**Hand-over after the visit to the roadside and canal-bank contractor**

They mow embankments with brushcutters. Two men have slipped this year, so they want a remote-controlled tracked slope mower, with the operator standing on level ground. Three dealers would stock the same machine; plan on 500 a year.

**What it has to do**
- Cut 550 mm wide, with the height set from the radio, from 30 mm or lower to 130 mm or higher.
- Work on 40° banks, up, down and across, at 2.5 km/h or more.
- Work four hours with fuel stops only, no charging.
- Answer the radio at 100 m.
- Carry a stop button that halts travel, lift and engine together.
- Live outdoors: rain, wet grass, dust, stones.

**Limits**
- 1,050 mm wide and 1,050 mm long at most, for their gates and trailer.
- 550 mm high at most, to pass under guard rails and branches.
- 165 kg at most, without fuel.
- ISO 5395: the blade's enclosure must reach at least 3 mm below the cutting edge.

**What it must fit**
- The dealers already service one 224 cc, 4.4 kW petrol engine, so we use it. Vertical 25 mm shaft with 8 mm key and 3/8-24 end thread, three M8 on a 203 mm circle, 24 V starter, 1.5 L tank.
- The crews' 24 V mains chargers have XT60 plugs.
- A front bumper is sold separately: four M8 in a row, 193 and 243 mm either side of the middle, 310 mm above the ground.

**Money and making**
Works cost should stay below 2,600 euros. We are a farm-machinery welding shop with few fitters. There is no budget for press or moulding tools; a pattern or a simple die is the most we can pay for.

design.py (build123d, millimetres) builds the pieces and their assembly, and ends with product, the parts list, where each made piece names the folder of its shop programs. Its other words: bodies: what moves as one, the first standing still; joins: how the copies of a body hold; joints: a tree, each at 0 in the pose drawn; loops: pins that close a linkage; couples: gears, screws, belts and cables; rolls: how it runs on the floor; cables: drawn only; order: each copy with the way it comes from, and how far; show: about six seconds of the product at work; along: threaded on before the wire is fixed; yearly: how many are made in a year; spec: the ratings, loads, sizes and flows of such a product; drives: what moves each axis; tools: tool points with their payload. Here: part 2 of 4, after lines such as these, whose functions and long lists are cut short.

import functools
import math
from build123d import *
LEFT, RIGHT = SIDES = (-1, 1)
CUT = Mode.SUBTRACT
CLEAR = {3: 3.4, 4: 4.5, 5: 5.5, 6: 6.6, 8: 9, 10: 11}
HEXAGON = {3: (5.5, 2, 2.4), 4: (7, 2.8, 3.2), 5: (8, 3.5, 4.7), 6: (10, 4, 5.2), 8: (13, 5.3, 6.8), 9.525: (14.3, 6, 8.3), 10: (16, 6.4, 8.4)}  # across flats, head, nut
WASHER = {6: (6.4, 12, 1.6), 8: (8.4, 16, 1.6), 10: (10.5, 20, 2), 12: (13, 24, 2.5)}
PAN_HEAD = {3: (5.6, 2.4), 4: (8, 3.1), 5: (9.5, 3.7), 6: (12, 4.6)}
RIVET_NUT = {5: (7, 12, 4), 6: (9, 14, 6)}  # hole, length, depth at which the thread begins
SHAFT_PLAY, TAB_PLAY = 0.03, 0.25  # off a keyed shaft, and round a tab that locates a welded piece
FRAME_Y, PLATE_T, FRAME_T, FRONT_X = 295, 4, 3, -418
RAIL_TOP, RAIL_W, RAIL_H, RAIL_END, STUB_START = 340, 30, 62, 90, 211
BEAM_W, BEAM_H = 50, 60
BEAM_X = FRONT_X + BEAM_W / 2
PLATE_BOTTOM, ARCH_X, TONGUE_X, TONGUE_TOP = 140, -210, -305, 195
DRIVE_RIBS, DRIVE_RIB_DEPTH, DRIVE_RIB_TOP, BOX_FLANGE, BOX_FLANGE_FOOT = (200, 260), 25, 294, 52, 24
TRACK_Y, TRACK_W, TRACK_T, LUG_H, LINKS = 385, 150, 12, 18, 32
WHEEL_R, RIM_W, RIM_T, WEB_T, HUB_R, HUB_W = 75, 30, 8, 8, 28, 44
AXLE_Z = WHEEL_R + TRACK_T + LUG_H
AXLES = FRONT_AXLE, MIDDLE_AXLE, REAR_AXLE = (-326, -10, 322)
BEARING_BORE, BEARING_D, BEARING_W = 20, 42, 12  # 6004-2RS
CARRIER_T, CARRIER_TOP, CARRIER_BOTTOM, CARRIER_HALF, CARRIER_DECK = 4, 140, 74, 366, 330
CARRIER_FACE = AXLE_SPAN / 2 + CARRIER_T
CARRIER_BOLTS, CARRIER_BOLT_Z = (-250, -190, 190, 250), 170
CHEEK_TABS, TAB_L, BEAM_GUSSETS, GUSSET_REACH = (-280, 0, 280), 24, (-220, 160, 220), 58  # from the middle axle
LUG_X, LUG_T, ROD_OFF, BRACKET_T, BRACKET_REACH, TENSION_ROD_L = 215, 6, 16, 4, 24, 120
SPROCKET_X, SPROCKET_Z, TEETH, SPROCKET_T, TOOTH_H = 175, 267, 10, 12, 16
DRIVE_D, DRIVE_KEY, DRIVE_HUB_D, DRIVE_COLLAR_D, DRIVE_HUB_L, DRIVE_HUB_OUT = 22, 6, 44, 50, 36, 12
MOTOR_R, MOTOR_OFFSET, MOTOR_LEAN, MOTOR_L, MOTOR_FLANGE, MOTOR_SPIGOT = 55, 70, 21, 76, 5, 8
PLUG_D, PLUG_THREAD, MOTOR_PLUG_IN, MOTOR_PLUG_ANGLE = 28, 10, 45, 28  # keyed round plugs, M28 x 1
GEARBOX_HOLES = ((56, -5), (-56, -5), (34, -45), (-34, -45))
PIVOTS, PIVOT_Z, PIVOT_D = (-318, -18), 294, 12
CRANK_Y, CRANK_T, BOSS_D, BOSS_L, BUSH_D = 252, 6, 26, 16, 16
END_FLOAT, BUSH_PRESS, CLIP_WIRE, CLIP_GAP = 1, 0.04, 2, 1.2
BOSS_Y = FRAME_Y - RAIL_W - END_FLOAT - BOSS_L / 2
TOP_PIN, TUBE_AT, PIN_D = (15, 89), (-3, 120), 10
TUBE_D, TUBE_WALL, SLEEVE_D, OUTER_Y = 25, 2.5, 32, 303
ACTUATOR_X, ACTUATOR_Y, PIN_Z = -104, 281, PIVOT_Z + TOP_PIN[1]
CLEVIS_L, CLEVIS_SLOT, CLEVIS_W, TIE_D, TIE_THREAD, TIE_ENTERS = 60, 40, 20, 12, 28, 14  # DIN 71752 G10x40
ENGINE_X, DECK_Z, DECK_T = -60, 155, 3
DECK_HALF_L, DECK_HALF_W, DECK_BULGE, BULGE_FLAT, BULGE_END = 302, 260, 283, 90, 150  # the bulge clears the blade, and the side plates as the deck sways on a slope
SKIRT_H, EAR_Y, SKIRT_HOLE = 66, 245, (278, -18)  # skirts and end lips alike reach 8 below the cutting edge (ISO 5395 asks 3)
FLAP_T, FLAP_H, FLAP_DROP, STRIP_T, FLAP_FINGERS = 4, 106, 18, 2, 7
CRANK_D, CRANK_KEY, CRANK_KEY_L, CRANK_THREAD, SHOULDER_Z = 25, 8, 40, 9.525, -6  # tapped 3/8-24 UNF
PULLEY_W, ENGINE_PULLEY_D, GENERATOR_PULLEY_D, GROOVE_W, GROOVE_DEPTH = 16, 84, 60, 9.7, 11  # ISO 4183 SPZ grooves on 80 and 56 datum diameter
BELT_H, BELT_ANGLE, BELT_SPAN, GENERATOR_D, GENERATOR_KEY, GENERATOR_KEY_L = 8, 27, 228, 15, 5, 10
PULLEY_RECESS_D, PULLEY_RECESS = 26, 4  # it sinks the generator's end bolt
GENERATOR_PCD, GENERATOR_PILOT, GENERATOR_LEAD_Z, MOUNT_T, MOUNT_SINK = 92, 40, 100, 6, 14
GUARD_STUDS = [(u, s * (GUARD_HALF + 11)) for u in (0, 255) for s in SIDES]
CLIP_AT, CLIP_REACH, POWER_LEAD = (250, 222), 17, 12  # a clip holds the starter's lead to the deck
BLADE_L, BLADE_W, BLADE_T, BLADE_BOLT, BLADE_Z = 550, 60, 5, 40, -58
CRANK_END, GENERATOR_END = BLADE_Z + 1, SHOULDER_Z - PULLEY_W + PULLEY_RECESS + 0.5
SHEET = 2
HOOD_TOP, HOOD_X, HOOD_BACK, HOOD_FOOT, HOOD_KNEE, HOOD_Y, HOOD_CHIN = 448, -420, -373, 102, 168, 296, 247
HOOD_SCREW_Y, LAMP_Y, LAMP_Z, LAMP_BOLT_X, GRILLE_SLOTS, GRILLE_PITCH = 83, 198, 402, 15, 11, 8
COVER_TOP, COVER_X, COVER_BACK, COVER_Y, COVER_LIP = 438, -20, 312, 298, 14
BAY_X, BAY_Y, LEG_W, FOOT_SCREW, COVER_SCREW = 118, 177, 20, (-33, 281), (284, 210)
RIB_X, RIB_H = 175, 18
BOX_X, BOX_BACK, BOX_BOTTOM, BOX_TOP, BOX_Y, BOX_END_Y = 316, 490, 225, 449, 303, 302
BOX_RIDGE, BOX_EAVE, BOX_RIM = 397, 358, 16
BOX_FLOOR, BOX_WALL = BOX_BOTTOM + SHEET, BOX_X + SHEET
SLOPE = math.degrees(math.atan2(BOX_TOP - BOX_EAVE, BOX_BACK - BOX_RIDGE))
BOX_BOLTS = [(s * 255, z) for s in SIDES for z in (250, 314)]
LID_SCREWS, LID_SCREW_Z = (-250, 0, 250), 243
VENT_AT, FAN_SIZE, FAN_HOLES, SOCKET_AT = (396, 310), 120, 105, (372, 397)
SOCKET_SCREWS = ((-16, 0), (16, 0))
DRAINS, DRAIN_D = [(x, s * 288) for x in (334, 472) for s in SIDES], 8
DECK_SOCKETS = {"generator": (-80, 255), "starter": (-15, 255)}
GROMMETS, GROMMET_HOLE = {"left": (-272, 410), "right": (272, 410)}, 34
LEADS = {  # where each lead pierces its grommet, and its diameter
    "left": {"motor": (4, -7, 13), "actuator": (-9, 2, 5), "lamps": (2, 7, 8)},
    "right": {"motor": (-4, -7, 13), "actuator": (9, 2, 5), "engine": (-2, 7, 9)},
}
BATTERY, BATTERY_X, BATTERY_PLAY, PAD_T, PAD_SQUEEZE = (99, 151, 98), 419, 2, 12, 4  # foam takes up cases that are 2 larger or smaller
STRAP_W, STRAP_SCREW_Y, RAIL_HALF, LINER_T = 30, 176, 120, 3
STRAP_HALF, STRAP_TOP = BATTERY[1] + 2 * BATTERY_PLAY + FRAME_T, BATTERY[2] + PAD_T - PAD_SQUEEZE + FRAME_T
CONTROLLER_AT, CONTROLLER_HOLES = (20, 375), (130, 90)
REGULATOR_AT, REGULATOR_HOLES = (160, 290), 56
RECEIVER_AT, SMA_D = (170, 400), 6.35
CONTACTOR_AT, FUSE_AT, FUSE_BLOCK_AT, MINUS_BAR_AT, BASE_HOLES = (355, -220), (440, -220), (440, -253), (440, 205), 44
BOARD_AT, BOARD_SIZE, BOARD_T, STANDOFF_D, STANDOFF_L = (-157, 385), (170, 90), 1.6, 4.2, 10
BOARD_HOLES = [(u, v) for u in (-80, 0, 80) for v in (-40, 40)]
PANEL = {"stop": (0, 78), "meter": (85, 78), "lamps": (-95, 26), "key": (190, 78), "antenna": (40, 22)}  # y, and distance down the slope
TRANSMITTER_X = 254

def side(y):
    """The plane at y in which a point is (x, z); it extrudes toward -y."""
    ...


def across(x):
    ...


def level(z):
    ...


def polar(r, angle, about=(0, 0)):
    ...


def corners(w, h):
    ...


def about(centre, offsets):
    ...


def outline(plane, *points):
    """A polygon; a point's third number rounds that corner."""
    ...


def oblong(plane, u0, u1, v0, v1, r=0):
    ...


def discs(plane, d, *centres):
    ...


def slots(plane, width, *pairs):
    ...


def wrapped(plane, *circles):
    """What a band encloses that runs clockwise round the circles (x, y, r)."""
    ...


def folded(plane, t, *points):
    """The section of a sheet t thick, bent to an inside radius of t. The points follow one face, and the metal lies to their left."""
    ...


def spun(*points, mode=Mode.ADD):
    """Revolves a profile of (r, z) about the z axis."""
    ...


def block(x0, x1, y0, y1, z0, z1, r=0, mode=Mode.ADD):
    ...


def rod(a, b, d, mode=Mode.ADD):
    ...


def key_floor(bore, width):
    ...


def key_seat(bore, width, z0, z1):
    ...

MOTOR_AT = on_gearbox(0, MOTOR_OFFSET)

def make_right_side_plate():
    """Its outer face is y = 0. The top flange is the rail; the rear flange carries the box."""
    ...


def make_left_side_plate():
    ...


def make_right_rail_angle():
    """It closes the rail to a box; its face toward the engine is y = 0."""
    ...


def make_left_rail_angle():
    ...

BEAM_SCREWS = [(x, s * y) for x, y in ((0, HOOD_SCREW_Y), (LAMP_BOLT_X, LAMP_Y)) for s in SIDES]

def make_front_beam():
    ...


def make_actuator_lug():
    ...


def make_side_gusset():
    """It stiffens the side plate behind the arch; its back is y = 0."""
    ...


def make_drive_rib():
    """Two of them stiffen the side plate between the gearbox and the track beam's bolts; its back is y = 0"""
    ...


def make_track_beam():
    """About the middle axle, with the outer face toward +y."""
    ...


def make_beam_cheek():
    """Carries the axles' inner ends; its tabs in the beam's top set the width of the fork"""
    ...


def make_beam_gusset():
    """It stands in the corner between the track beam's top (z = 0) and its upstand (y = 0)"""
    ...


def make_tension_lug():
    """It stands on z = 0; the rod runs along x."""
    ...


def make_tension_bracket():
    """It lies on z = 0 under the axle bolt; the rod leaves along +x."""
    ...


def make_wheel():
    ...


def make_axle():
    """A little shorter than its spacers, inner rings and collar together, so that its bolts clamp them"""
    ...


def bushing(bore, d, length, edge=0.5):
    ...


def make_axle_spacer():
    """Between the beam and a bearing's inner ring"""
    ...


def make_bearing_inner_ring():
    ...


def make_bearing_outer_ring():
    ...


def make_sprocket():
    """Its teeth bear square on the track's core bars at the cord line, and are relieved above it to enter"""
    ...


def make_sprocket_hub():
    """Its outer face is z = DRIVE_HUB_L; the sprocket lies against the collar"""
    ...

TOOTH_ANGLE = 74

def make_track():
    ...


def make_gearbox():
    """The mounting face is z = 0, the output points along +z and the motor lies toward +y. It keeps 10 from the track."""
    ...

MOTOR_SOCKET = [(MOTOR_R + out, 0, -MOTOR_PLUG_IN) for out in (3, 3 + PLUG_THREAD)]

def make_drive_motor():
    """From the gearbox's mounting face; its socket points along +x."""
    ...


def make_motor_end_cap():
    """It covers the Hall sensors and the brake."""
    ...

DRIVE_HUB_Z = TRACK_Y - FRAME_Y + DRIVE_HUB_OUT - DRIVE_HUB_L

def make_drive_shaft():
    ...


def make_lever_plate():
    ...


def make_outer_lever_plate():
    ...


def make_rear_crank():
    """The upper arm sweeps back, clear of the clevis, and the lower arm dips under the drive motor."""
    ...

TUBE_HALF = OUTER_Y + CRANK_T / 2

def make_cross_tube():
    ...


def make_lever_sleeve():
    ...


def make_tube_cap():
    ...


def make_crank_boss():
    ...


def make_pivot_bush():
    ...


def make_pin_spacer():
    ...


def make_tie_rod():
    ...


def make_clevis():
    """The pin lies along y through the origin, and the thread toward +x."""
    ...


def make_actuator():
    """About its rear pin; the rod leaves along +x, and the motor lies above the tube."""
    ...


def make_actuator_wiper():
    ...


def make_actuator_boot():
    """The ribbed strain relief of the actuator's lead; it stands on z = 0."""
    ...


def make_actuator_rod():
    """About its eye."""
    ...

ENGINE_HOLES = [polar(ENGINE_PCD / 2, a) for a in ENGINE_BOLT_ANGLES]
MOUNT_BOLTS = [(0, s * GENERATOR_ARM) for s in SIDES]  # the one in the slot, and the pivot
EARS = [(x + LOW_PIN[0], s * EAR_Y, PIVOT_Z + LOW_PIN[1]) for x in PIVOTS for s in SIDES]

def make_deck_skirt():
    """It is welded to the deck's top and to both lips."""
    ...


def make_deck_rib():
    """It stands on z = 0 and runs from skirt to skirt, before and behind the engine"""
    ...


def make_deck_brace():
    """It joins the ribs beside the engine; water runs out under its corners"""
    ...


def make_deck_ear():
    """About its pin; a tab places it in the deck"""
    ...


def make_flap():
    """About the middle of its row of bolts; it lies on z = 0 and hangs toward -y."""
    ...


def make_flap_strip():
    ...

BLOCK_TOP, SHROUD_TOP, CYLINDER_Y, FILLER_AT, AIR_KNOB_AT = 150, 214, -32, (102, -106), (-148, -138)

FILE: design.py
def make_engine_block():
    with BuildPart() as engine:
        spun((15.2, -DECK_T), (30, -DECK_T), (30, 0), (113, 0), (113, 18, 3), (94, 20, 4), (90, 70), (96, 72), (96, 78), (90, 80), (86, BLOCK_TOP), (0, BLOCK_TOP), (0, 100), (15.2, 100))
        block(-200, -40, CYLINDER_Y - 36, CYLINDER_Y + 36, 66, 142)
        for x in range(-190, -95, 12):
            extrude(oblong(across(x), CYLINDER_Y - 50, CYLINDER_Y + 50, 58, BLOCK_TOP, 10), 4)  # cooling fins
        extrude(oblong(across(-224), CYLINDER_Y - 48, CYLINDER_Y + 76, 66, 146, 8), 26)  # head
        extrude(oblong(across(-230), CYLINDER_Y - 40, CYLINDER_Y + 36, 70, 144, 10), 6)
        extrude(oblong(across(-230), CYLINDER_Y - 33, CYLINDER_Y + 29, 77, 137, 14), 14, dir=(-1, 0, 0), taper=15)  # valve cover
        extrude(discs(across(-235), 9, *[(CYLINDER_Y - 2 + y, 107 + z) for y, z in corners(62, 60)]), 5)
        rod((-208, CYLINDER_Y + 70, 100), (-208, 70, 100), 30)  # exhaust
        rod((-205, CYLINDER_Y - 40, 112), (-205, -142, 112), 27)  # carburettor and its bowl
        rod((-205, -112, 72), (-205, -112, 130), 40)
        block(-228, -182, -130, -94, 100, 122, 4)
        rod((-205, -128, 112), (-205, -128, 136), 22)
        rod((-52, 96, 60), (-52, 96, BLOCK_TOP), 56)  # starter
        block(16, 42, 80, 118, 24, 50, 6)  # oil filler
        rod((29, 106, 50), (29, 106, 132), 18)
        block(-90, -20, -132, -80, 96, 99, 4)  # governor plate and choke solenoid
        rod((-66, -118, 99), (-66, -118, 132), 22)
        rod((-34, -122, 99), (-34, -122, 144), 6)
        extrude(discs(level(0), 8, *ENGINE_HOLES), 16, mode=CUT)  # M8
    return engine.part


def shroud_section(z, inset):
    r, nose, cheek = 112 - inset, -230 + inset, 80 - inset
    return wrapped(level(z), (nose + 26, -cheek + 26, 26), (nose + 26, cheek - 26, 26), (0, 0, r))


def make_engine_shroud():
    top, fall = SHROUD_TOP, math.tan(math.radians(5))
    nose = Plane((-100, 0, top), (1, 0, fall), (-fall, 0, 1))
    with BuildPart() as shroud:
        loft([shroud_section(BLOCK_TOP, 2), shroud_section(186, 0), shroud_section(198, 3), shroud_section(top, 16)], ruled=True)
        extrude(oblong(nose, -140, 0, -120, 120), 20, mode=CUT)
        for x, half in ((-150, 44), (-196, 30)):  # chevrons
            extrude(outline(nose.offset(-1), (x + 100, 0), (x + 145, -half), (x + 152, -half + 6), (x + 116, 0), (x + 152, half - 6), (x + 145, half)), 3, taper=25)
        for s in SIDES:
            extrude(slots(nose.offset(-1), 11, ((-106, s * 50), (14, s * 70))), 3.5, taper=35)
            extrude(slots(level(top - 7), 5, *[((x, s * 75 + s * (x + 110) / 6), (x + 4, s * 88 + s * (x + 110) / 6)) for x in (-110, -98, -86)]), 9)
        extrude(discs(level(top), 160, (0, 0)), -14, mode=CUT)
    return shroud.part


def make_recoil_starter():
    """Its foot is z = 0."""
    with BuildPart() as cover:
        spun((92, 0), (101, 0), (101, 4), (96, 6), (78, 38), (76, 42, 2), (67, 42), (66, 40), (31, 42), (30, 43), (0, 43), (0, 38), (73, 37))
        rod((0, 0, -14), (0, 0, 39), 50)  # rope drum
        rod((70, 46, 16), (112, 74, 22), 16)  # rope guide, left empty so that nobody starts the engine beside the blade
        extrude(discs(level(0), 18, *[polar(97, a) for a in range(0, 360, 60)]), 5)
        extrude(discs(level(5), 15, *[polar(97, a) for a in range(0, 360, 60)]), 20, mode=CUT)
        lines = [((max(math.sqrt(36 ** 2 - v * v), (abs(v) + 7) * 1.38), v), (math.sqrt(62 ** 2 - v * v), v)) for v in range(-27, 28, 9)]
        extrude(slots(level(30), 5, *[[polar(v, turn + 90, polar(u, turn)) for u, v in line] for line in lines for turn in range(36, 360, 72)]), 15, mode=CUT)
        windows = [(30 + 60 * sector + 9 * column, row) for sector in range(1, 6) for column in range(-2, 3) for row in range(3)]
        add([Rot(0, 0, turn) * Pos(88, 0, 12 + 9 * row) * Box(30, 11 - row, 6.5, mode=Mode.PRIVATE) for turn, row in windows], mode=CUT)
    return cover.part


def make_recoil_nut():
    with BuildPart() as nut:
        spun((0, 0), (6.5, 0), (6.5, 1.5), (3, 1.5), (3, 9, 1), (0, 9))
        with BuildSketch(level(1.5)):
            RegularPolygon(5, 6, major_radius=False)
        extrude(amount=5)
    return nut.part


def make_air_box():
    with BuildPart() as box:
        extrude(outline(level(BLOCK_TOP), (-228, -84, 18), (-228, -184, 26), (-88, -184, 36), (-88, -107, 26)), 58)
        fillet(box.edges().group_by(Axis.Z)[-1], 12)
        extrude(discs(level(136), 84, (-180, -136)), 14)
        rod((*AIR_KNOB_AT, 206), (*AIR_KNOB_AT, 222), 38)
        extrude(discs(level(211), 12, *[polar(22, a, AIR_KNOB_AT) for a in range(0, 360, 45)]), 12, mode=CUT)
    return box.part


def make_fuel_tank():
    with BuildPart() as tank:
        block(50, 158, -150, 30, 36, 146, 24)
        fillet(tank.edges().group_by(Axis.Z)[-1], 10)
        spun((0, 0), (94, 20), (90, 70), (96, 72), (96, 78), (90, 80), (86, BLOCK_TOP), (0, BLOCK_TOP), mode=CUT)
        rod((*FILLER_AT, 140), (*FILLER_AT, 192), 52)
        rod((*FILLER_AT, 192), (*FILLER_AT, 214), 42)
        rod((*FILLER_AT, 214), (*FILLER_AT, 233), 54)
        rod((*FILLER_AT, 233), (*FILLER_AT, 236), 36)
        extrude(discs(level(218), 9, *[polar(29, a, FILLER_AT) for a in range(0, 360, 45)]), 16, mode=CUT)
    return tank.part


def make_muffler():
    with BuildPart() as muffler:
        block(-234, -112, 70, 138, 44, 144, 12)
        fillet(muffler.edges().group_by(Axis.Z)[-1], 8)
        extrude(slots(across(-234), 5, *[((y, 58), (y, 100)) for y in range(86, 126, 9)]), 3, mode=CUT)
        rod((-190, 130, 58), (-190, 149, 58), 18)  # the deflector sends the exhaust forward, away from the leads
        rod((-178, 149, 58), (-212, 149, 58), 20)
        rod((-182, 149, 58), (-212, 149, 58), 17, CUT)
    return muffler.part


def make_plug_cap():
    with BuildPart() as cap:
        rod((-224, 34, 118), (-238, 34, 118), 17)
        rod((-236, 40, 113), (-236, 12, 148), 14)
    return cap.part


def make_crankshaft():
    r, end, bore = (CRANK_D - SHAFT_PLAY) / 2, CRANK_END, CRANK_THREAD / 2
    with BuildPart() as shaft:
        spun((0, 99.8), (15, 99.8), (15, SHOULDER_Z), (r, SHOULDER_Z), (r, end + 1), (r - 1, end), (bore, end), (bore, end + 30), (0, end + 30))  # 3/8-24 UNF
        key_seat(CRANK_D, CRANK_KEY, end + 8, end + 8 + CRANK_KEY_L)
    return shaft.part


# ---------------------------------------------------------------- hood, cover and box


def make_lamp_hood():
    """One strip rises from the front beam to both hoods; the grilles fold down from their tops, and the lamps' bolts clamp their soles."""
    t, foot, fold = SHEET, RAIL_TOP + SHEET, HOOD_TOP - 2 * SHEET
    lean = (HOOD_KNEE - HOOD_FOOT) / (HOOD_TOP - foot)
    path = [(HOOD_Y, HOOD_TOP), (HOOD_KNEE, HOOD_TOP), (HOOD_FOOT, foot)]
    inner = lambda z: HOOD_FOOT + (z - foot) * lean
    outer = lambda z: min(HOOD_Y, HOOD_CHIN + (z - foot) * (HOOD_Y - HOOD_CHIN) / (420 - foot))
    with BuildPart() as hood:
        for x, half in ((HOOD_X + 2 * t, path), (HOOD_X + t + 0.3, [(inner(fold - 4), fold - 4), path[-1]])):
            extrude(folded(across(x), t, *half, *[(-y, z) for y, z in half[::-1]]), HOOD_BACK - x)
        for s in SIDES:
            start = HOOD_KNEE + 4
            extrude(folded(side(max(s * start, s * HOOD_Y)), t, (HOOD_X + 8, HOOD_TOP), (HOOD_X, HOOD_TOP), (HOOD_X, fold - 4)), HOOD_Y - start)
            sole = (s * (HOOD_FOOT + 36), s * (HOOD_CHIN - 3))
            extrude(folded(side(max(sole)), t, (HOOD_X, foot + 8), (HOOD_X, RAIL_TOP), (BEAM_X + LAMP_BOLT_X + 8, RAIL_TOP)), abs(sole[1] - sole[0]))
            face = [(inner(fold), fold), (inner(foot + t), foot + t), (outer(foot + t), foot + t), (HOOD_Y, 420), (HOOD_Y, fold)]
            extrude(outline(across(HOOD_X), *[(s * y, z) for y, z in face]), t)
            heights = [HOOD_TOP - 14 - GRILLE_PITCH * k for k in range(GRILLE_SLOTS)]
            extrude(slots(across(HOOD_X), 4.5, *[((s * (inner(z) + 14), z), (s * (outer(z - 4) - 11), z)) for z in heights]), t, mode=CUT)
        extrude(discs(level(RAIL_TOP), CLEAR[6], *about((BEAM_X, 0), BEAM_SCREWS)), t, mode=CUT)
    return hood.part


def make_lamp():
    """It stands on z = 0 and shines toward -x."""
    z = LAMP_Z - RAIL_TOP - SHEET
    with BuildPart() as lamp:
        rod((-17, 0, z), (-3, 0, z), 72)
        rod((-3, 0, z), (4, 0, z), 56)
        for y in range(-24, 25, 8):
            block(-3, 8, y - 1, y + 1, z - 20, z + 20)
        block(-8, 6, -8, 8, 10, z - 24)
        block(-11, LAMP_BOLT_X + 8, -13, 13, 0, 2, 3)
        for s in SIDES:
            extrude(outline(side(s * 12 + 1), (-8, 1), (8, 1), (7, 26, 6), (-7, 26, 6)), 2)
        rod((0, -17, 19), (0, 17, 19), 9)
        rod((LAMP_BOLT_X, 0, 0), (LAMP_BOLT_X, 0, 2), CLEAR[6], CUT)
    return lamp.part


def make_lamp_lens():
    with BuildPart() as lens:
        spun((0, 0), (34, 0), (34, 2), (30, 3), (0, 3))
        extrude(discs(level(3), 15, (0, 0), *[polar(19, a) for a in range(0, 360, 60)]), 1.5, taper=40)
    return lens.part


def make_top_cover():
    t, low, front, edge = SHEET, COVER_TOP - COVER_LIP, COVER_X + 2 * SHEET, COVER_Y - 2 * SHEET
    half = [(front, BAY_Y), (front, edge), (COVER_BACK, edge, 64)]
    with BuildPart() as cover:
        extrude(outline(level(COVER_TOP - t), (BAY_X, BAY_Y, 35), *half, *[(x, -y, *r) for x, y, *r in half[::-1]], (BAY_X, -BAY_Y, 35)), t)
        for s in SIDES:
            extrude(folded(side(max(s * BAY_Y, s * (edge - 1))), t, (front + 5, COVER_TOP), (COVER_X, COVER_TOP), (COVER_X, low)), edge - 1 - BAY_Y)
            leg = (s * (edge - 1), s * (edge - 1 - LEG_W))
            extrude(folded(side(max(leg)), t, (COVER_X, low + 2), (COVER_X, RAIL_TOP + t), (FOOT_SCREW[0] - 11, RAIL_TOP + t)), LEG_W)
            lip = [(s * COVER_Y, low), (s * COVER_Y, COVER_TOP), (s * (edge - 5), COVER_TOP)]
            extrude(folded(across(front + 1), t, *lip[::s]), COVER_BACK - 66 - front)
            extrude(discs(level(RAIL_TOP), CLEAR[6], (FOOT_SCREW[0], s * FOOT_SCREW[1])), t, mode=CUT)
            extrude(discs(level(COVER_TOP), CLEAR[6], (COVER_SCREW[0], s * COVER_SCREW[1])), -t, mode=CUT)
    return cover.part


def make_cover_rib():
    """It is stitched under the cover, behind the engine bay"""
    half = COVER_Y - 2 * SHEET - 1
    with BuildPart() as rib:
        extrude(outline(across(-FRAME_T / 2), (-half, 0), (-half, -8), (-half + 60, -RIB_H), (half - 60, -RIB_H), (half, -8), (half, 0)), FRAME_T)
    return rib.part


def make_cover_bracket():
    """Its upper face is z = 0, and its back x = 0"""
    reach = COVER_SCREW[0] - BOX_X
    with BuildPart() as bracket:
        extrude(folded(side(25), FRAME_T, (0, -30), (0, 0), (reach - 12, 0)), 50)
        extrude(discs(level(0), RIVET_NUT[6][0], (reach, 0)), -FRAME_T, mode=CUT)
    return bracket.part


BOARD_POSTS = about(BOARD_AT, BOARD_HOLES)
WALL_SCREWS = about(CONTROLLER_AT, corners(*CONTROLLER_HOLES)) + about(REGULATOR_AT, [(0, s * REGULATOR_HOLES / 2) for s in SIDES])
BASE_SCREWS = [(s * BASE_HOLES / 2, 0) for s in SIDES]
FLOOR_SCREWS = [p for at in (CONTACTOR_AT, FUSE_AT, FUSE_BLOCK_AT, MINUS_BAR_AT) for p in about(at, BASE_SCREWS)]
STRAP_SCREWS = [(BATTERY_X, s * STRAP_SCREW_Y) for s in SIDES]
VENT_SCREWS = about(VENT_AT, corners(FAN_HOLES, FAN_HOLES))


def make_box_tray():
    t, back = SHEET, BOX_BACK - SHEET
    with BuildPart() as tray:
        extrude(folded(side(BOX_Y), t, (BOX_X, BOX_TOP - 2 * t - 0.5), (BOX_X, BOX_BOTTOM), (back, BOX_BOTTOM), (back, BOX_BOTTOM + 30)), 2 * BOX_Y)
        for d, holes in ((CLEAR[8], BOX_BOLTS), (GROMMET_HOLE, GROMMETS.values()), (CLEAR[4], WALL_SCREWS), (STANDOFF_D, BOARD_POSTS), (PLUG_D + 0.4, DECK_SOCKETS.values())):
            extrude(discs(across(BOX_X), d, *holes), t, mode=CUT)
        for d, holes in ((CLEAR[4], FLOOR_SCREWS), (CLEAR[6], STRAP_SCREWS), (DRAIN_D, DRAINS)):
            extrude(discs(level(BOX_BOTTOM), d, *holes), t, mode=CUT)
        extrude(discs(across(back), RIVET_NUT[5][0], *[(y, LID_SCREW_Z) for y in LID_SCREWS]), -t, mode=CUT)
    return tray.part


def box_end(socket):
    t = SHEET
    nip = t * math.tan(math.radians(SLOPE / 2))
    rear = BOX_BACK - t
    with BuildPart() as end:
        extrude(outline(side(t / 2), (BOX_WALL, BOX_FLOOR, 2.5), (rear - t, BOX_FLOOR, 2.5), (rear - t, BOX_BOTTOM + 31), (rear, BOX_BOTTOM + 33),
                        (rear, BOX_EAVE - nip, 4), (BOX_RIDGE - nip, BOX_TOP - t, 4), (BOX_WALL, BOX_TOP - t, 2)), t)
        extrude(discs(side(t / 2), FAN_SIZE - 8, VENT_AT) + discs(side(t / 2), CLEAR[4], *VENT_SCREWS), t, mode=CUT)
        if socket:
            x, z = SOCKET_AT
            extrude(oblong(side(t / 2), x - 9.5, x + 9.5, z - 6.5, z + 6.5, 1), t, mode=CUT)
            extrude(discs(side(t / 2), CLEAR[3], *about(SOCKET_AT, SOCKET_SCREWS)), t, mode=CUT)
    return end.part


def make_left_box_end():
    return box_end(socket=True)


def make_right_box_end():
    return box_end(socket=False)


def on_panel(name):
    """The place of a control on the lid's slope; z points out of the box and x across the machine."""
    y, down = PANEL[name]
    x, z = polar(down, -SLOPE, (BOX_RIDGE, BOX_TOP))
    out = polar(1, 90 - SLOPE)
    return Plane((x, y, z), (0, 1, 0), (out[0], 0, out[1]))


def make_box_lid():
    """Top, control panel and back in one; each has a rim over the box's ends."""
    t, half = SHEET, BOX_Y + 0.5
    path = [(BOX_BACK, BOX_BOTTOM + 6), (BOX_BACK, BOX_EAVE), (BOX_RIDGE, BOX_TOP), (BOX_X - t, BOX_TOP), (BOX_X - t, BOX_TOP - 12.5)]
    with BuildPart() as lid:
        extrude(folded(side(half), t, *path), 2 * half)
        for a, b, first, last in ((path[0], path[1], 0, 1), (path[1], path[2], 1, 1), (path[2], path[3], 1, 0)):
            length, along = math.dist(a, b), Vector(b[0] - a[0], 0, b[1] - a[1]).normalized()
            face = Plane((a[0], 0, a[1]), along, along.cross(Vector(0, -1, 0)))
            u0, u1 = 2.5 * first, length - (2.5 if last else 2 * t + 0.5)
            mitre = (BOX_RIM - 2 * t) * 0.4
            for s in SIDES:
                wall = [(s * (half + 2 * t), -2 * t - 1), (s * (half + 2 * t), 0), (s * (half - 1), 0)]
                extrude(folded(Plane(face.location * across(u0).location), t, *wall[::s]), u1 - u0)
                rim = Plane(face.location * side(s * (half + 1.5 * t) + t / 2).location)
                extrude(outline(rim, (u0, -2 * t - 1), (u0 + first * mitre, -BOX_RIM), (u1 - last * mitre, -BOX_RIM), (u1, -2 * t - 1)), t)
        extrude(discs(across(BOX_BACK), CLEAR[5], *[(y, LID_SCREW_Z) for y in LID_SCREWS]), -t, mode=CUT)
        for name, d in (("stop", 22.4), ("key", 22.4), ("lamps", 12.4), ("antenna", CLEAR[6])):
            extrude(discs(on_panel(name), d, (0, 0)), -t, mode=CUT)
        extrude(oblong(on_panel("meter"), -22.7, 22.7, -11.2, 11.2), -t, mode=CUT)
    return lid.part


def make_battery_strap():
    """It stands on z = 0"""
    t = FRAME_T
    path = [(STRAP_SCREW_Y + 12, t), (STRAP_HALF, t), (STRAP_HALF, STRAP_TOP)]
    with BuildPart() as strap:
        extrude(folded(across(-STRAP_W / 2), t, *path, *[(-y, z) for y, z in path[::-1]]), STRAP_W)
        extrude(discs(level(0), CLEAR[6], *[(0, s * STRAP_SCREW_Y) for s in SIDES]), t, mode=CUT)
    return strap.part


def make_battery_rail():
    """It stands on z = 0 with its back on x = 0"""
    with BuildPart() as rail:
        extrude(folded(side(RAIL_HALF), SHEET, (0, 20), (0, 0), (13, 0)), 2 * RAIL_HALF)
    return rail.part


def make_relay_board():
    """The bare board"""
    with BuildPart() as board:
        block(-BOARD_SIZE[0] / 2, BOARD_SIZE[0] / 2, -BOARD_SIZE[1] / 2, BOARD_SIZE[1] / 2, 0, BOARD_T)
        extrude(discs(level(0), 3.2, *BOARD_HOLES), BOARD_T, mode=CUT)
    return board.part


# ---------------------------------------------------------------- bought electrics


def make_battery_pad():
    with BuildPart() as pad:
        block(-STRAP_W / 2, STRAP_W / 2, -BATTERY[1] + 4, BATTERY[1] - 4, 0, PAD_T)
    return pad.part


def make_strap_liner():
    """It sticks inside a leg of the strap, at y = 0."""
    with BuildPart() as liner:
        block(-STRAP_W / 2, STRAP_W / 2, -2 * LINER_T, 0, 30, 90)
    return liner.part


def make_rail_liner():
    """It sticks on the back of a battery rail, at x = 0."""
    with BuildPart() as liner:
        block(-LINER_T, 0, -RAIL_HALF, RAIL_HALF, 5, 20)
    return liner.part


BATTERY_POSTS = [(s * 36, -BATTERY[1] / 2 + 14) for s in SIDES]


def make_battery():
    x, y, z = BATTERY
    with BuildPart() as battery:
        block(-x / 2, x / 2, -y / 2, y / 2, 0, z, 3)
        for u, v in BATTERY_POSTS:
            block(u - 5, u + 5, v - 5, v + 5, z, z + 4)  # M5 terminals
    return battery.part


def make_controller():
    """Its back is z = 0; supply and phase terminals at each side, signal plugs along the lower edge."""
    with BuildPart() as controller:
        block(-75, 75, -55, 55, 0, 6, 3)
        block(-60, 60, -44, 52, 6, 32, 3)
        for s in SIDES:
            for v0, v1 in ((14, 36), (-30, 4)):
                block(s * 67 - 7, s * 67 + 7, v0, v1, 6, 24)
        for u in (-38, 0, 38):
            block(u - 15, u + 15, -55, -44, 6, 18)
        extrude(discs(level(0), 4, *corners(*CONTROLLER_HOLES)), 6, mode=CUT)  # M4
    return controller.part


def make_regulator():
    with BuildPart() as regulator:
        block(-32, 32, -36, 36, 0, 18, 4)
        for u in range(-28, 29, 8):
            block(u - 1.2, u + 1.2, -30, 30, 18, 30)
        extrude(discs(level(0), 4, *[(0, s * REGULATOR_HOLES / 2) for s in SIDES]), 10, mode=CUT)  # M4
    return regulator.part


def make_receiver():
    with BuildPart() as receiver:
        block(-22, 22, -13, 13, 0, 14, 2)
    return receiver.part


def make_antenna():
    """It bears on z = 0, on the lid's slope, and its tip stands above box, cover and engine"""
    with BuildPart() as stub:
        spun((0, -7), (SMA_D / 2, -7), (SMA_D / 2, 0), (5, 0), (5, 12), (4, 14), (3.5, 70, 2), (0, 70))
    return stub.part


def studded_base(height, half=18, studs=(-12, 12), stud_d=8):
    block(-30, 30, -half, half, 0, 10, 4)
    extrude(discs(level(0), 4, *BASE_SCREWS), 8.5, mode=CUT)  # M4
    extrude(discs(level(10), stud_d, *[(u, 0) for u in studs]), height)


def make_contactor():
    with BuildPart() as contactor:
        studded_base(52)
        block(-20, 20, -18, 18, 10, 52, 6)
    return contactor.part


def make_main_fuse():
    with BuildPart() as fuse:
        studded_base(20)
        block(-20, 20, -9, 9, 10, 22, 2)
    return fuse.part


def make_fuse_block():
    """The feed on one stud, and a blade fuse to each of the other two."""
    with BuildPart() as fuses:
        studded_base(16, 12, (-24, 14, 24), 5)
        block(-18, 8, -12, 12, 10, 22)
        for u in (-11, 1):
            block(u - 2.5, u + 2.5, -9.5, 9.5, 22, 34)
    return fuses.part


def make_minus_bar():
    with BuildPart() as bar:
        studded_base(16, 12, (-24, -8, 8, 24), 6)
        block(-29, 29, -8, 8, 10, 13)
    return bar.part


def make_fan():
    half = FAN_SIZE / 2
    with BuildPart() as fan:
        block(-half, half, -half, half, 0, 25, 6)
        extrude(discs(level(0), FAN_SIZE - 5, (0, 0)), 25, mode=CUT)
        extrude(discs(level(0), 42, (0, 0)), 24)
        with Locations((0, 0, 1.5)), PolarLocations(39, 4):
            Box(40, 5, 3)
        with Locations((0, 0, 14)), PolarLocations(37, 7):
            Box(36, 24, 1.5, rotation=(35, 0, 0))
        extrude(discs(level(0), CLEAR[4], *corners(FAN_HOLES, FAN_HOLES)), 25, mode=CUT)
    return fan.part


def make_vent_filter():
    half = FAN_SIZE / 2 - 1
    with BuildPart() as mesh:
        block(-half, half, -half, half, 0, 2.5, 6)
        with GridLocations(0, 7, 1, 14):
            Box(94, 3, 6, mode=CUT)
        extrude(discs(level(0), CLEAR[4], *corners(FAN_HOLES, FAN_HOLES)), 3, mode=CUT)
    return mesh.part


def make_charging_socket():
    with BuildPart() as socket:
        block(-21, 21, -10, 10, 0, 3, 3)
        block(-11, 11, -11, 11, 0, 11, 2)
        block(-9.2, 9.2, -6.2, 6.2, -14, 0, 1)
        extrude(discs(level(0), CLEAR[3], *SOCKET_SCREWS), 3, mode=CUT)
    return socket.part


def make_deck_socket():
    """Its flange bears on z = 0, outside the box, and its terminals lie inside"""
    r = PLUG_D / 2
    with BuildPart() as socket:
        spun((0, -14), (10, -14), (10, -10), (r, -10), (r, 0), (r + 4, 0), (r + 4, 4), (r, 4), (r, 4 + PLUG_THREAD), (0, 4 + PLUG_THREAD))
    return socket.part

def coupling_ring(length):
    """The fluted ring that screws a plug onto its socket, with the body behind it; the mouth is z = 0."""
    r = PLUG_D / 2
    spun((r, 0), (r + 3.5, 0), (r + 3.5, 16), (r - 1, 18), (r - 1, length, 3), (0, length), (0, PLUG_THREAD), (r, PLUG_THREAD))
    extrude(discs(level(0), 4, *[polar(r + 4.5, a) for a in range(0, 360, 45)]), 18, mode=CUT)


PLUG_L, ELBOW_Z, ELBOW_L = 44, 34, 36


def make_motor_plug():
    """Its gland grips the lead"""
    with BuildPart() as plug:
        coupling_ring(PLUG_L - 12)
        rod((0, 0, PLUG_L - 12), (0, 0, PLUG_L), 20)
    return plug.part


def make_deck_plug():
    """An elbow, whose gland grips the lead and points along +x"""
    with BuildPart() as plug:
        coupling_ring(ELBOW_Z + 14)
        rod((0, 0, ELBOW_Z), (ELBOW_L, 0, ELBOW_Z), 20)
    return plug.part


INLINE_L = 30


def make_inline_plug():
    """A keyed plug latched in its socket; the leads leave along x."""
    with BuildPart() as pair:
        block(-INLINE_L / 2, 4, -8, 8, -6, 6, 1)
        block(4, INLINE_L / 2, -6.5, 6.5, -5, 5, 1)
        block(-4, 10, -2.5, 2.5, 5, 8)
    return pair.part


def make_lead_clip():
    """It lies on z = 0 about its stud, with the lead along x"""
    r = POWER_LEAD / 2
    with BuildPart() as clip:
        block(-8, 8, -CLIP_REACH, 8, 0, 2)
        rod((-8, -CLIP_REACH, r + 2.5), (8, -CLIP_REACH, r + 2.5), POWER_LEAD + 4)
        rod((-8, -CLIP_REACH, r + 2.5), (8, -CLIP_REACH, r + 2.5), POWER_LEAD, CUT)
        rod((0, 0, 0), (0, 0, 2), CLEAR[6], CUT)
    return clip.part


def grommet(name):
    """Its membrane grips each lead."""
    r = GROMMET_HOLE / 2
    with BuildPart() as membrane:
        spun((0, -2), (r + 1, -2), (r + 1, 0), (r, 0), (r, SHEET), (r + 1, SHEET), (r + 1, SHEET + 2), (0, SHEET + 2))
        for u, v, d in LEADS[name].values():
            rod((u, v, -2), (u, v, SHEET + 2), d, CUT)
    return membrane.part


def make_stop_button():
    with BuildPart() as button:
        spun((0, -42), (10, -42), (10, -14), (11, -14), (11, 0), (15, 0), (15, 8), (9, 8), (9, 16), (20, 16), (20, 23, 4), (0, 27))
    return button.part


def make_key_switch():
    with BuildPart() as switch:
        spun((0, -36), (10, -36), (10, -14), (11, -14), (11, 0), (15, 0), (14, 7), (0, 7))
        extrude(slots(side(1.2), 18, ((0, 14), (0, 20))), 2.4)
    return switch.part


def make_lamp_switch():
    with BuildPart() as switch:
        spun((0, -26), (5.5, -26), (5.5, -10), (6, -10), (6, 0), (9, 0), (9, 4), (5, 6), (2.5, 12), (3.5, 27, 2), (0, 28))
    return switch.part


def panel_nut(d, wall=3, height=4):
    with BuildPart() as nut:
        with BuildSketch():
            RegularPolygon(d / 2 + wall, 6, major_radius=False)
            Circle(d / 2, mode=CUT)
        extrude(amount=height)
    return nut.part


def make_hour_meter():
    with BuildPart() as meter:
        block(-22.5, 22.5, -11, 11, -22, 0)
        block(-25, 25, -14, 14, 0, 3, 2)
        block(-17, 17, -5, 8, 2.4, 3, mode=CUT)
        for s in SIDES:
            extrude(outline(side(4), (s * 22.5, -9), (s * 23.2, -SHEET - 0.1), (s * 22.5, -SHEET - 0.1)), 8)
    return meter.part


# The transmitter is bought whole. It is drawn face up: z = 0 is its face, and it stands on y = 0.
STICKS, KNOBS = [(s * 51, 96) for s in SIDES], [(s * 11, 130) for s in SIDES]


def make_transmitter():
    half = [(76, 6, 16), (85, 50, 60), (85, 136, 22), (42, 158, 60)]
    with BuildPart() as case:
        extrude(outline(level(0), *half, *[(-x, y, r) for x, y, r in half[::-1]]), -46)
        fillet(case.edges().group_by(Axis.Z)[0] + case.edges().group_by(Axis.Z)[-1], 7)
        for s in SIDES:
            rod((s * 70, 138.18, -22), (s * 73, 143.4, -22), 13)
        extrude(outline(level(-8), (-32, 154), (32, 154), (24, 176, 7), (-24, 176, 7)), -22)  # antenna
        for s in SIDES:
            block(s * 55 - 6, s * 55 + 6, 0, 12, -44, -2)
        block(-49, 49, 12, 52, 0, 2, 5)
        block(-17, 17, 56, 76, 0, 2, 4)
        for s in SIDES:
            extrude(outline(level(0), (s * 30, 143, 2), (s * 35, 127, 2), (s * 76, 121, 2), (s * 72, 135, 4)), -1, mode=CUT)  # switch panels
            block(s * 40 - 7, s * 40 + 7, 13.5, 50.5, 1.5, 2, 2, CUT)  # keypads
            block(s * 42 - 11, s * 42 + 11, 57, 62, 0, 2, 1)  # trims
            block(s * 13 - 1.5, s * 13 + 1.5, 59, 76, 2, 3.5, 1)
            extrude(slots(level(-1), 2, *[((s * 55, y), (s * 76, y + 2)) for y in range(16, 52, 7)]), 2, mode=CUT)  # grip grooves
        block(-6, 6, 68, 75, 2, 5, 1)  # power switch
        extrude(oblong(level(-8), -20, 20, 161, 172, 4), -0.8, mode=CUT)
        rod((74, 44, -30), (90, 44, -30), 8, CUT)  # charging jack
        extrude(discs(level(0), 58, *STICKS), 1.5, taper=30)
        extrude(discs(level(2), 52, *STICKS), -12, mode=CUT)
    return case.part


def make_transmitter_gimbal():
    with BuildPart() as gimbal:
        spun((0, -10), (26, -10), (26, 1), (23, 1), (19, -6), (0, -6))
        rod((-18, 0, -7), (18, 0, -7), 5.9)
        spun((0, -7), (9, -7), (3, 3), (2, 14), (4, 14), (4, 24, 1), (0, 24))
    return gimbal.part


def make_transmitter_display():
    with BuildPart() as display:
        block(-30, 30, -16, 16, 0, 0.8, 2)
    return display.part


def make_transmitter_badge():
    with BuildPart() as badge:
        extrude(outline(level(0), (-15, 20, 3), (-15, -12, 3), (-8, -20, 2), (8, -20, 2), (15, -12, 3), (15, 20, 3)), 1.5)
    return badge.part


def make_transmitter_button():
    with BuildPart() as button:
        spun((0, 0), (5, 0), (5, 2, 1), (0, 2))
    return button.part


def make_transmitter_knob():
    with BuildPart() as knob:
        spun((0, 0), (6.5, 0), (5.5, 11, 1), (0, 11))
    return knob.part


def make_transmitter_toggle():
    with BuildPart() as toggle:
        spun((0, 0), (4.5, 0), (4.5, 3), (1.5, 4), (2.2, 18, 1), (0, 18))
    return toggle.part


def wire(d, *points, radius):
    """Round wire bent through the points."""
    with BuildPart() as bent:
        with BuildLine() as path:
            FilletPolyline(*points, radius=radius)
        sweep(discs(Plane(points[0], z_dir=Vector(points[1]) - Vector(points[0])), d, (0, 0)), path.line)
    return bent.part


def make_transmitter_handle():
    return wire(4, (-45, 0, 0), (-45, 0, -6), (-45, 37, -6), (45, 37, -6), (45, 0, -6), (45, 0, 0), radius=4)


# ---------------------------------------------------------------- standard parts


def hexagon(d, height):
    flats = HEXAGON[d][0]
    with BuildPart() as head:
        with BuildSketch():
            RegularPolygon(flats / 2, 6, major_radius=False)
        extrude(amount=height)
        spun((0, 0), (flats * 0.6, 0), (flats * 0.6, height - flats * 0.07), (flats * 0.48, height), (0, height), mode=Mode.INTERSECT)
    return head.part


@functools.cache
def bolt(d, length):
    with BuildPart() as screw:
        add(hexagon(d, HEXAGON[d][1]))
        rod((0, 0, 0), (0, 0, -length), d)
    return screw.part


@functools.cache
def nut(d, height=None, insert=0):
    height = height or HEXAGON[d][2]
    with BuildPart() as body:
        add(hexagon(d, height))
        if insert:
            rod((0, 0, height), (0, 0, height + insert), HEXAGON[d][0] * 0.9)
        rod((0, 0, 0), (0, 0, height + insert), d, CUT)
    return body.part


@functools.cache
def rivet_nut(d):
    """Flush with z = 0; the thin wall that setting folds to a bulge behind the sheet is drawn plain"""
    hole, length, plain = RIVET_NUT[d]
    with BuildPart() as body:
        spun((d / 2 + 0.2, 0), (hole / 2, 0), (hole / 2, -length), (d / 2, -length), (d / 2, -plain), (d / 2 + 0.2, 0.2 - plain))
    return body.part


def make_weld_nut():
    """DIN 929 M8: it bears on z = 0, with its pilot in the sheet."""
    with BuildPart() as body:
        with BuildSketch():
            RegularPolygon(7, 6, major_radius=False)
        extrude(amount=5.7)
        rod((0, 0, 0), (0, 0, -0.8), 10.4)
        rod((0, 0, -0.8), (0, 0, 5.7), 8, CUT)
    return body.part


def clinch_stud(d, length):
    """Flush with z = 0, and pointing along +z."""
    with BuildPart() as stud:
        spun((0, 0), (d / 2, 0), (d / 2, length - 0.6), (d / 2 - 0.6, length), (0, length))
    return stud.part


def countersunk_screw(d, length):
    """ISO 10642, with the top of its head on z = 0."""
    with BuildPart() as screw:
        spun((0, -length), (d / 2, -length), (d / 2, -0.62 * d), (1.12 * d, 0), (0, 0))
        with BuildSketch():
            RegularPolygon(d / 3, 6, major_radius=False)
        extrude(amount=-0.4 * d, mode=CUT)
    return screw.part


@functools.cache
def washer(bore, d, t):
    return bushing(bore, d, t, 0)


@functools.cache
def pan_screw(d, length):
    head, high = PAN_HEAD[d]
    with BuildPart() as screw:
        spun((0, -length), (d / 2, -length), (d / 2, 0), (head / 2, 0), (head / 2, high, high * 0.6), (0, high))
        with Locations((0, 0, high)), PolarLocations(0, 2, angular_range=180):
            Box(d, d / 5, high, mode=CUT)
    return screw.part


@functools.cache
def clevis_pin(d, length, hole):
    """The head of ISO 2341 bears on z = 0, and the clip's hole lies along x."""
    with BuildPart() as pin:
        spun((0, -length), (d / 2 - 1, -length), (d / 2, 1 - length), (d / 2, 0), (d / 2 + 4, 0), (d / 2 + 4, 3), (d / 2 + 3, 4), (0, 4))
        rod((-d, 0, -hole), (d, 0, -hole), 2 * CLIP_GAP, CUT)
    return pin.part


@functools.cache
def r_clip(d):
    """The straight leg lies along x through the pin, and the bowed leg springs round it."""
    bow = d / 2 + CLIP_WIRE / 2 - 0.1
    return wire(CLIP_WIRE, (-bow - 5, 0, 0), (22, 0, 0), (31, 1, 0), (31, 13, 0), (20, 11, 0), (bow + 5, 2.6, 0), (bow * 0.5, bow, 0), (-bow * 0.5, bow, 0), (-bow - 1.5, 2.9, 0), (-bow - 6, 6, 0), radius=3)


def parallel_key(width, height, length):
    """DIN 6885 A: it lies on x = 0, along z from 0."""
    with BuildPart() as key:
        extrude(slots(across(0), width, ((0, width / 2), (0, length - width / 2))), height)
    return key.part


def threaded_rod(d, length):
    with BuildPart() as stud:
        rod((0, 0, 0), (0, 0, -length), d)
    return stud.part


# ---------------------------------------------------------------- places

X, Y, Z = Vector(1, 0, 0), Vector(0, 1, 0), Vector(0, 0, 1)


def facing(at, way, x=None):
    """The place at a point with z along way."""
    return Plane(at, x or (Y if abs(way.X) > 0.5 else X), way).location


def lifted(places, z):
    return [p * Pos(0, 0, z) for p in places]


def turned_round(s):
    return Rot(0, 0, 90 - 90 * s)


def in_side_view(angle):
    x, z = polar(1, angle)
    return Vector(x, 0, z)


BEAMS = [Pos(MIDDLE_AXLE, s * TRACK_Y, AXLE_Z) * turned_round(s) for s in SIDES]
WHEELS = [facing((x, s * TRACK_Y, AXLE_Z), Y) for s in SIDES for x in AXLES]
AXLE_ENDS = [(x, s, e) for s in SIDES for x in AXLES for e in SIDES]
TENSIONED = [(x, s, e) for x, s, e in AXLE_ENDS if x != MIDDLE_AXLE]


def on_axle(x, s, e, out):
    """On an axle, so far toward e from the wheel's middle; x points to the middle roller."""
    return facing((x, s * TRACK_Y + e * out, AXLE_Z), Y * e, X if x <= MIDDLE_AXLE else -X)


BRACKETS = [on_axle(x, s, e, CARRIER_FACE) for x, s, e in TENSIONED]
LUGS = [on_axle(MIDDLE_AXLE + math.copysign(LUG_X, x), s, e, CARRIER_FACE) for x, s, e in TENSIONED]
LUG_FACES = [p * facing((e * LUG_T / 2, 0, ROD_OFF), X * e) for p in LUGS for e in SIDES]
AXLE_WASHERS = [on_axle(x, s, e, CARRIER_FACE + BRACKET_T * (x != MIDDLE_AXLE)) for x, s, e in AXLE_ENDS]
BEAM_BOLTS = [facing((MIDDLE_AXLE + x, s * (FRAME_Y + CARRIER_T), CARRIER_BOLT_Z), Y * s) for s in SIDES for x in CARRIER_BOLTS]
GEARBOXES = [facing((SPROCKET_X, s * FRAME_Y, SPROCKET_Z), Y * s, in_side_view(MOTOR_LEAN) * -s) for s in SIDES]
DRIVES = [facing((SPROCKET_X, s * FRAME_Y, SPROCKET_Z), Y * s, in_side_view(TOOTH_ANGLE)) for s in SIDES]
GEARBOX_BOLTS = [p * facing((*h, -PLATE_T), -Z) for p in GEARBOXES for h in GEARBOX_HOLES]
MOTORS = [facing((MOTOR_AT[0], s * FRAME_Y, MOTOR_AT[1]), Y * s, in_side_view(MOTOR_PLUG_ANGLE)) for s in SIDES]
MOTOR_PLUGS = [p * facing(MOTOR_SOCKET[0], X) for p in MOTORS]

CRANKS = [(x, s) for x in PIVOTS for s in SIDES]
PIVOT_PINS = [facing((x, s * FRAME_Y, PIVOT_Z), Y * s, in_side_view(15)) for x, s in CRANKS]
PIVOT_GRIP = RAIL_W + BOSS_L + 2 * END_FLOAT
TUBE_X, TUBE_Z = PIVOTS[0] + TUBE_AT[0], PIVOT_Z + TUBE_AT[1]
TIE_ENDS = [x + TOP_PIN[0] for x in PIVOTS]
LEVER_BOLTS = [facing((TIE_ENDS[0], s * (OUTER_Y + CRANK_T / 2), PIN_Z), Y * s) for s in SIDES]
LEVER_GRIP = OUTER_Y + CRANK_T / 2 - CRANK_Y + CLEVIS_W / 2 + 0.2  # the lock nut is set to leave this play
CLEVIS_PINS = [facing((TIE_ENDS[1], s * (CRANK_Y - CLEVIS_W / 2), PIN_Z), Y * -s, in_side_view(20)) for s in SIDES]
CLEVIS_PINS += [facing((ACTUATOR_X, s * (ACTUATOR_Y + CLEVIS_W / 2), PIN_Z), Y * s, in_side_view(52 * s)) for s in SIDES]
DECK_PINS = [facing((x, math.copysign(CRANK_Y + CRANK_T / 2, y), z), Y * math.copysign(1, y)) for x, y, z in EARS]
DECK_GRIP = CRANK_Y - EAR_Y + CRANK_T + END_FLOAT
SMALL_PINS = [*lifted(CLEVIS_PINS, -CLEVIS_W - 0.2), *lifted(DECK_PINS, -DECK_GRIP)]
ACTUATORS = [Location((ACTUATOR_X, s * ACTUATOR_Y, PIN_Z), 180) for s in SIDES]

DECK = Pos(ENGINE_X, 0, DECK_Z)
BELT = DECK * Rot(0, 0, BELT_ANGLE)
GENERATOR = BELT * Pos(BELT_SPAN, 0, 0)
FLAPS = [DECK * facing((e * DECK_HALF_L, 0, -FLAP_DROP), X * e, Y * e) for e in SIDES]
DECK_BOLTS = [DECK * facing((*p, -DECK_T), -Z) for p in ENGINE_HOLES]
MOUNT_SEATS = [GENERATOR * Pos(*p, MOUNT_T) for p in MOUNT_BOLTS]
STUDS = [*[BELT * facing((*p, 0), -Z) for p in GUARD_STUDS], DECK * Pos(*CLIP_AT, -DECK_T)]
UNDER_BLADE = DECK * facing((0, 0, BLADE_Z), -Z)
UNDER_PULLEY = GENERATOR * facing((0, 0, SHOULDER_Z - PULLEY_W + PULLEY_RECESS), -Z)
LAMPS = [Pos(BEAM_X, s * LAMP_Y, RAIL_TOP + SHEET) for s in SIDES]
FEET = [Pos(FOOT_SCREW[0], s * FOOT_SCREW[1], RAIL_TOP) for s in SIDES]
COVER_SEATS = [Pos(COVER_SCREW[0], s * COVER_SCREW[1], COVER_TOP - SHEET) for s in SIDES]
TOGGLES = [p for s in SIDES for p in (Pos(s * 52, 133, -1), facing((s * 73, 143.4, -22), Vector(s * 0.5, 0.87, 0), Z))]
TRANSMITTER = facing((TRANSMITTER_X, 0, COVER_TOP), -X, -Y)


def on_wall(at, out=0):
    return facing((BOX_WALL + out, *at), X, Y)


def on_end(s, at, out=0):
    return facing((at[0], s * (BOX_END_Y + out), at[1]), Y * s)


BATTERIES = [Pos(BATTERY_X, s * BATTERY[1] / 2, BOX_FLOOR) * turned_round(-s) for s in SIDES]
BATTERY_RAILS = [Pos(BATTERY_X + e * (BATTERY[0] / 2 + BATTERY_PLAY), 0, BOX_FLOOR) * turned_round(e) for e in SIDES]
BOARD = on_wall(BOARD_AT, STANDOFF_L - SHEET)
SOCKETS = [facing((BOX_X, *at), -X, Y * e) for at, e in zip(DECK_SOCKETS.values(), SIDES)]
DECK_PLUGS = lifted(SOCKETS, 4)
INLINE = {"left": (70, -278, 414), "right": (70, 278, 414), "lamps": (-335, -206, 364), "engine": (90, 234, 404)}

if __name__ == "__main__":
    lug, track_beam, cheek, tension_lug, bracket = make_actuator_lug(), make_track_beam(), make_beam_cheek(), make_tension_lug(), make_tension_bracket()
    wheel, axle, spacer, inner_ring, outer_ring, track = make_wheel(), make_axle(), make_axle_spacer(), make_bearing_inner_ring(), make_bearing_outer_ring(), make_track()
    sprocket, hub, gearbox, motor, end_cap, drive_shaft = make_sprocket(), make_sprocket_hub(), make_gearbox(), make_drive_motor(), make_motor_end_cap(), make_drive_shaft()
    lever, outer_lever, crank, sleeve, tube_cap, boss, bush = make_lever_plate(), make_outer_lever_plate(), make_rear_crank(), make_lever_sleeve(), make_tube_cap(), make_crank_boss(), make_pivot_bush()
    pin_spacer, tie_rod, clevis, actuator, wiper, ram = make_pin_spacer(), make_tie_rod(), make_clevis(), make_actuator(), make_actuator_wiper(), make_actuator_rod()
    gusset, skirt, ear, flap, strip, recoil_nut = make_side_gusset(), make_deck_skirt(), make_deck_ear(), make_flap(), make_flap_strip(), make_recoil_nut()
    lamp, lens, cover_bracket, battery, vent = make_lamp(), make_lamp_lens(), make_cover_bracket(), make_battery(), make_vent_filter()
    battery_rail, gimbal, button, knob, toggle = make_battery_rail(), make_transmitter_gimbal(), make_transmitter_button(), make_transmitter_knob(), make_transmitter_toggle()
    drive_rib, beam_gusset, deck_rib, brace, weld_nut, boot = make_drive_rib(), make_beam_gusset(), make_deck_rib(), make_deck_brace(), make_weld_nut(), make_actuator_boot()
    motor_plug, deck_socket, deck_plug, socket_ring, inline_plug = make_motor_plug(), make_deck_socket(), make_deck_plug(), panel_nut(PLUG_D), make_inline_plug()
    deck_stud, generator_screw, rail_liner, strap_liner = clinch_stud(6, 16), countersunk_screw(6, 16), make_rail_liner(), make_strap_liner()
    tension_rod, drive_key, standoff, ring_nut = threaded_rod(10, TENSION_ROD_L), parallel_key(DRIVE_KEY, 6, 28), bushing(3, STANDOFF_D, STANDOFF_L, 0), panel_nut(22)

    assembly = Compound(children=[
        Pos(0, -FRAME_Y, 0) * make_left_side_plate(),  # Left side plate-1
        Pos(0, FRAME_Y, 0) * make_right_side_plate(),  # Right side plate-1
        Pos(BEAM_X, 0, RAIL_TOP - BEAM_H / 2) * make_front_beam(),  # Front beam-1
        Pos(0, RAIL_W - FRAME_Y, 0) * make_left_rail_angle(),  # Left rail angle-1
        Pos(0, FRAME_Y - RAIL_W, 0) * make_right_rail_angle(),  # Right rail angle-1
        *[Pos(ACTUATOR_X, s * ACTUATOR_Y + e * (CLEVIS_W - CRANK_T) / 2, PIN_Z) * lug for s in SIDES for e in SIDES],  # Actuator lug
        *[Pos(ARCH_X + 8, s * FRAME_Y, 0) * turned_round(s) * gusset for s in SIDES],  # Side gusset
        *[Pos(x, s * (FRAME_Y - PLATE_T), 0) * turned_round(-s) * drive_rib for s in SIDES for x in DRIVE_RIBS],  # Drive rib
        *[p * track_beam for p in BEAMS],  # Track beam
        *[p * Pos(0, -CARRIER_FACE + CARRIER_T / 2, 0) * cheek for p in BEAMS],  # Beam cheek
        *[Pos(MIDDLE_AXLE + x, s * (FRAME_Y + CARRIER_T), CARRIER_TOP) * turned_round(s) * beam_gusset for s in SIDES for x in BEAM_GUSSETS],  # Beam gusset
        *[p * tension_lug for p in LUGS],  # Tension lug
        *[p * bolt(10, 25) for p in BEAM_BOLTS],  # Beam bolt
        *[p * facing((0, 0, -CARRIER_T - PLATE_T), -Z) * nut(10, insert=3) for p in BEAM_BOLTS],  # Beam nut
        *[p * wheel for p in WHEELS],  # Wheel
        *[p * axle for p in WHEELS],  # Axle
        *[on_axle(*end, HUB_W / 2 - BEARING_W) * inner_ring for end in AXLE_ENDS],  # Bearing inner ring
        *[on_axle(*end, HUB_W / 2 - BEARING_W) * outer_ring for end in AXLE_ENDS],  # Bearing outer ring
        *[on_axle(*end, HUB_W / 2) * spacer for end in AXLE_ENDS],  # Axle spacer
        *[p * washer(10.5, 25, 2) for p in AXLE_WASHERS],  # Axle washer
        *[p * bolt(10, 25) for p in lifted(AXLE_WASHERS, WASHER[10][2])],  # Axle bolt
        *[p * bracket for p in BRACKETS],  # Tension bracket
        *[p * facing((BRACKET_REACH, 0, ROD_OFF), -X) * tension_rod for p in BRACKETS],  # Tension rod
        *[p * washer(10.5, 25, 2) for p in LUG_FACES],  # Tension washer
        *[p * nut(10) for p in lifted(LUG_FACES, WASHER[10][2])],  # Tension nut
        *[Pos(0, s * TRACK_Y, 0) * track for s in SIDES],  # Track
        *[p * gearbox for p in GEARBOXES],  # Gearbox
        *[p * motor for p in MOTORS],  # Drive motor
        *[p * motor_plug for p in MOTOR_PLUGS],  # Motor plug
        *[p * Pos(0, MOTOR_OFFSET, -MOTOR_L) * end_cap for p in GEARBOXES],  # Motor end cap
        *[p * drive_shaft for p in DRIVES],  # Drive shaft
        *[p * bolt(8, 16) for p in GEARBOX_BOLTS],  # Gearbox bolt
        *[p * Pos(key_floor(DRIVE_D, DRIVE_KEY), 0, DRIVE_HUB_Z + 3) * drive_key for p in DRIVES],  # Drive key
        *[p * hub for p in lifted(DRIVES, DRIVE_HUB_Z)],  # Sprocket hub
        *[p * sprocket for p in lifted(DRIVES, TRACK_Y - FRAME_Y)],  # Sprocket
        *[p * washer(8.4, 30, 3) for p in lifted(DRIVES, DRIVE_HUB_Z + DRIVE_HUB_L)],  # Sprocket washer
        *[p * bolt(8, 20) for p in lifted(DRIVES, DRIVE_HUB_Z + DRIVE_HUB_L + 3)],  # Sprocket bolt
        facing((TUBE_X, 0, TUBE_Z), Y) * make_cross_tube(),  # Cross tube-1
        *[Pos(PIVOTS[0], s * CRANK_Y, PIVOT_Z) * lever for s in SIDES],  # Lever plate
        *[Pos(PIVOTS[0], s * OUTER_Y, PIVOT_Z) * outer_lever for s in SIDES],  # Outer lever plate
        *[facing((TUBE_X, s * (CRANK_Y + CRANK_T / 2), TUBE_Z), Y * s) * sleeve for s in SIDES],  # Lever sleeve
        *[facing((TUBE_X, s * TUBE_HALF, TUBE_Z), Y * s) * tube_cap for s in SIDES],  # Tube cap
        *[Pos(PIVOTS[1], s * CRANK_Y, PIVOT_Z) * crank for s in SIDES],  # Rear crank
        *[facing((x, s * BOSS_Y - BOSS_L / 2, PIVOT_Z), Y) * boss for x, s in CRANKS],  # Crank boss
        *[facing((x, s * BOSS_Y - BOSS_L / 2, PIVOT_Z), Y) * bush for x, s in CRANKS],  # Pivot bush
        *[p * clevis_pin(PIVOT_D, 60, PIVOT_GRIP + 2.5 + CLIP_GAP) for p in PIVOT_PINS],  # Pivot pin
        *[p * washer(*WASHER[12]) for p in lifted(PIVOT_PINS, -PIVOT_GRIP - 2.5)],  # Pivot washer
        *[p * r_clip(PIVOT_D) for p in lifted(PIVOT_PINS, -PIVOT_GRIP - 2.5 - CLIP_GAP)],  # Pivot clip
        *[p * bolt(10, 85) for p in lifted(LEVER_BOLTS, 2)],  # Lever bolt
        *[p * Pos(0, 0, z) * washer(*WASHER[10]) for p in LEVER_BOLTS for z in (0, -LEVER_GRIP - 2)],  # Lever washer
        *[p * facing((0, 0, -LEVER_GRIP - 2), -Z) * nut(10, insert=3) for p in LEVER_BOLTS],  # Lever nut
        *[p * clevis_pin(PIN_D, 28, CLEVIS_W + 2.2 + CLIP_GAP) for p in CLEVIS_PINS],  # Clevis pin
        *[p * clevis_pin(PIN_D, 22, DECK_GRIP + 2 + CLIP_GAP) for p in DECK_PINS],  # Deck pin
        *[p * washer(*WASHER[10]) for p in lifted(SMALL_PINS, -2)],  # Pin washer
        *[p * r_clip(PIN_D) for p in lifted(SMALL_PINS, -2 - CLIP_GAP)],  # Pin clip
        *[facing((TIE_ENDS[0], s * ACTUATOR_Y + e * 10.25, PIN_Z), Y * e) * pin_spacer for s in SIDES for e in SIDES],  # Pin spacer
        *[facing((sum(TIE_ENDS) / 2, s * CRANK_Y, PIN_Z), X) * tie_rod for s in SIDES],  # Tie rod
        *[Pos(x, s * CRANK_Y, PIN_Z) * turned_round(-e) * clevis for s in SIDES for x, e in zip(TIE_ENDS, SIDES)],  # Clevis
        *[facing((x - e * CLEVIS_L, s * CRANK_Y, PIN_Z), X * -e, Z) * nut(10, 5) for s in SIDES for x, e in zip(TIE_ENDS, SIDES)],  # Clevis nut
        *[p * actuator for p in ACTUATORS],  # Actuator
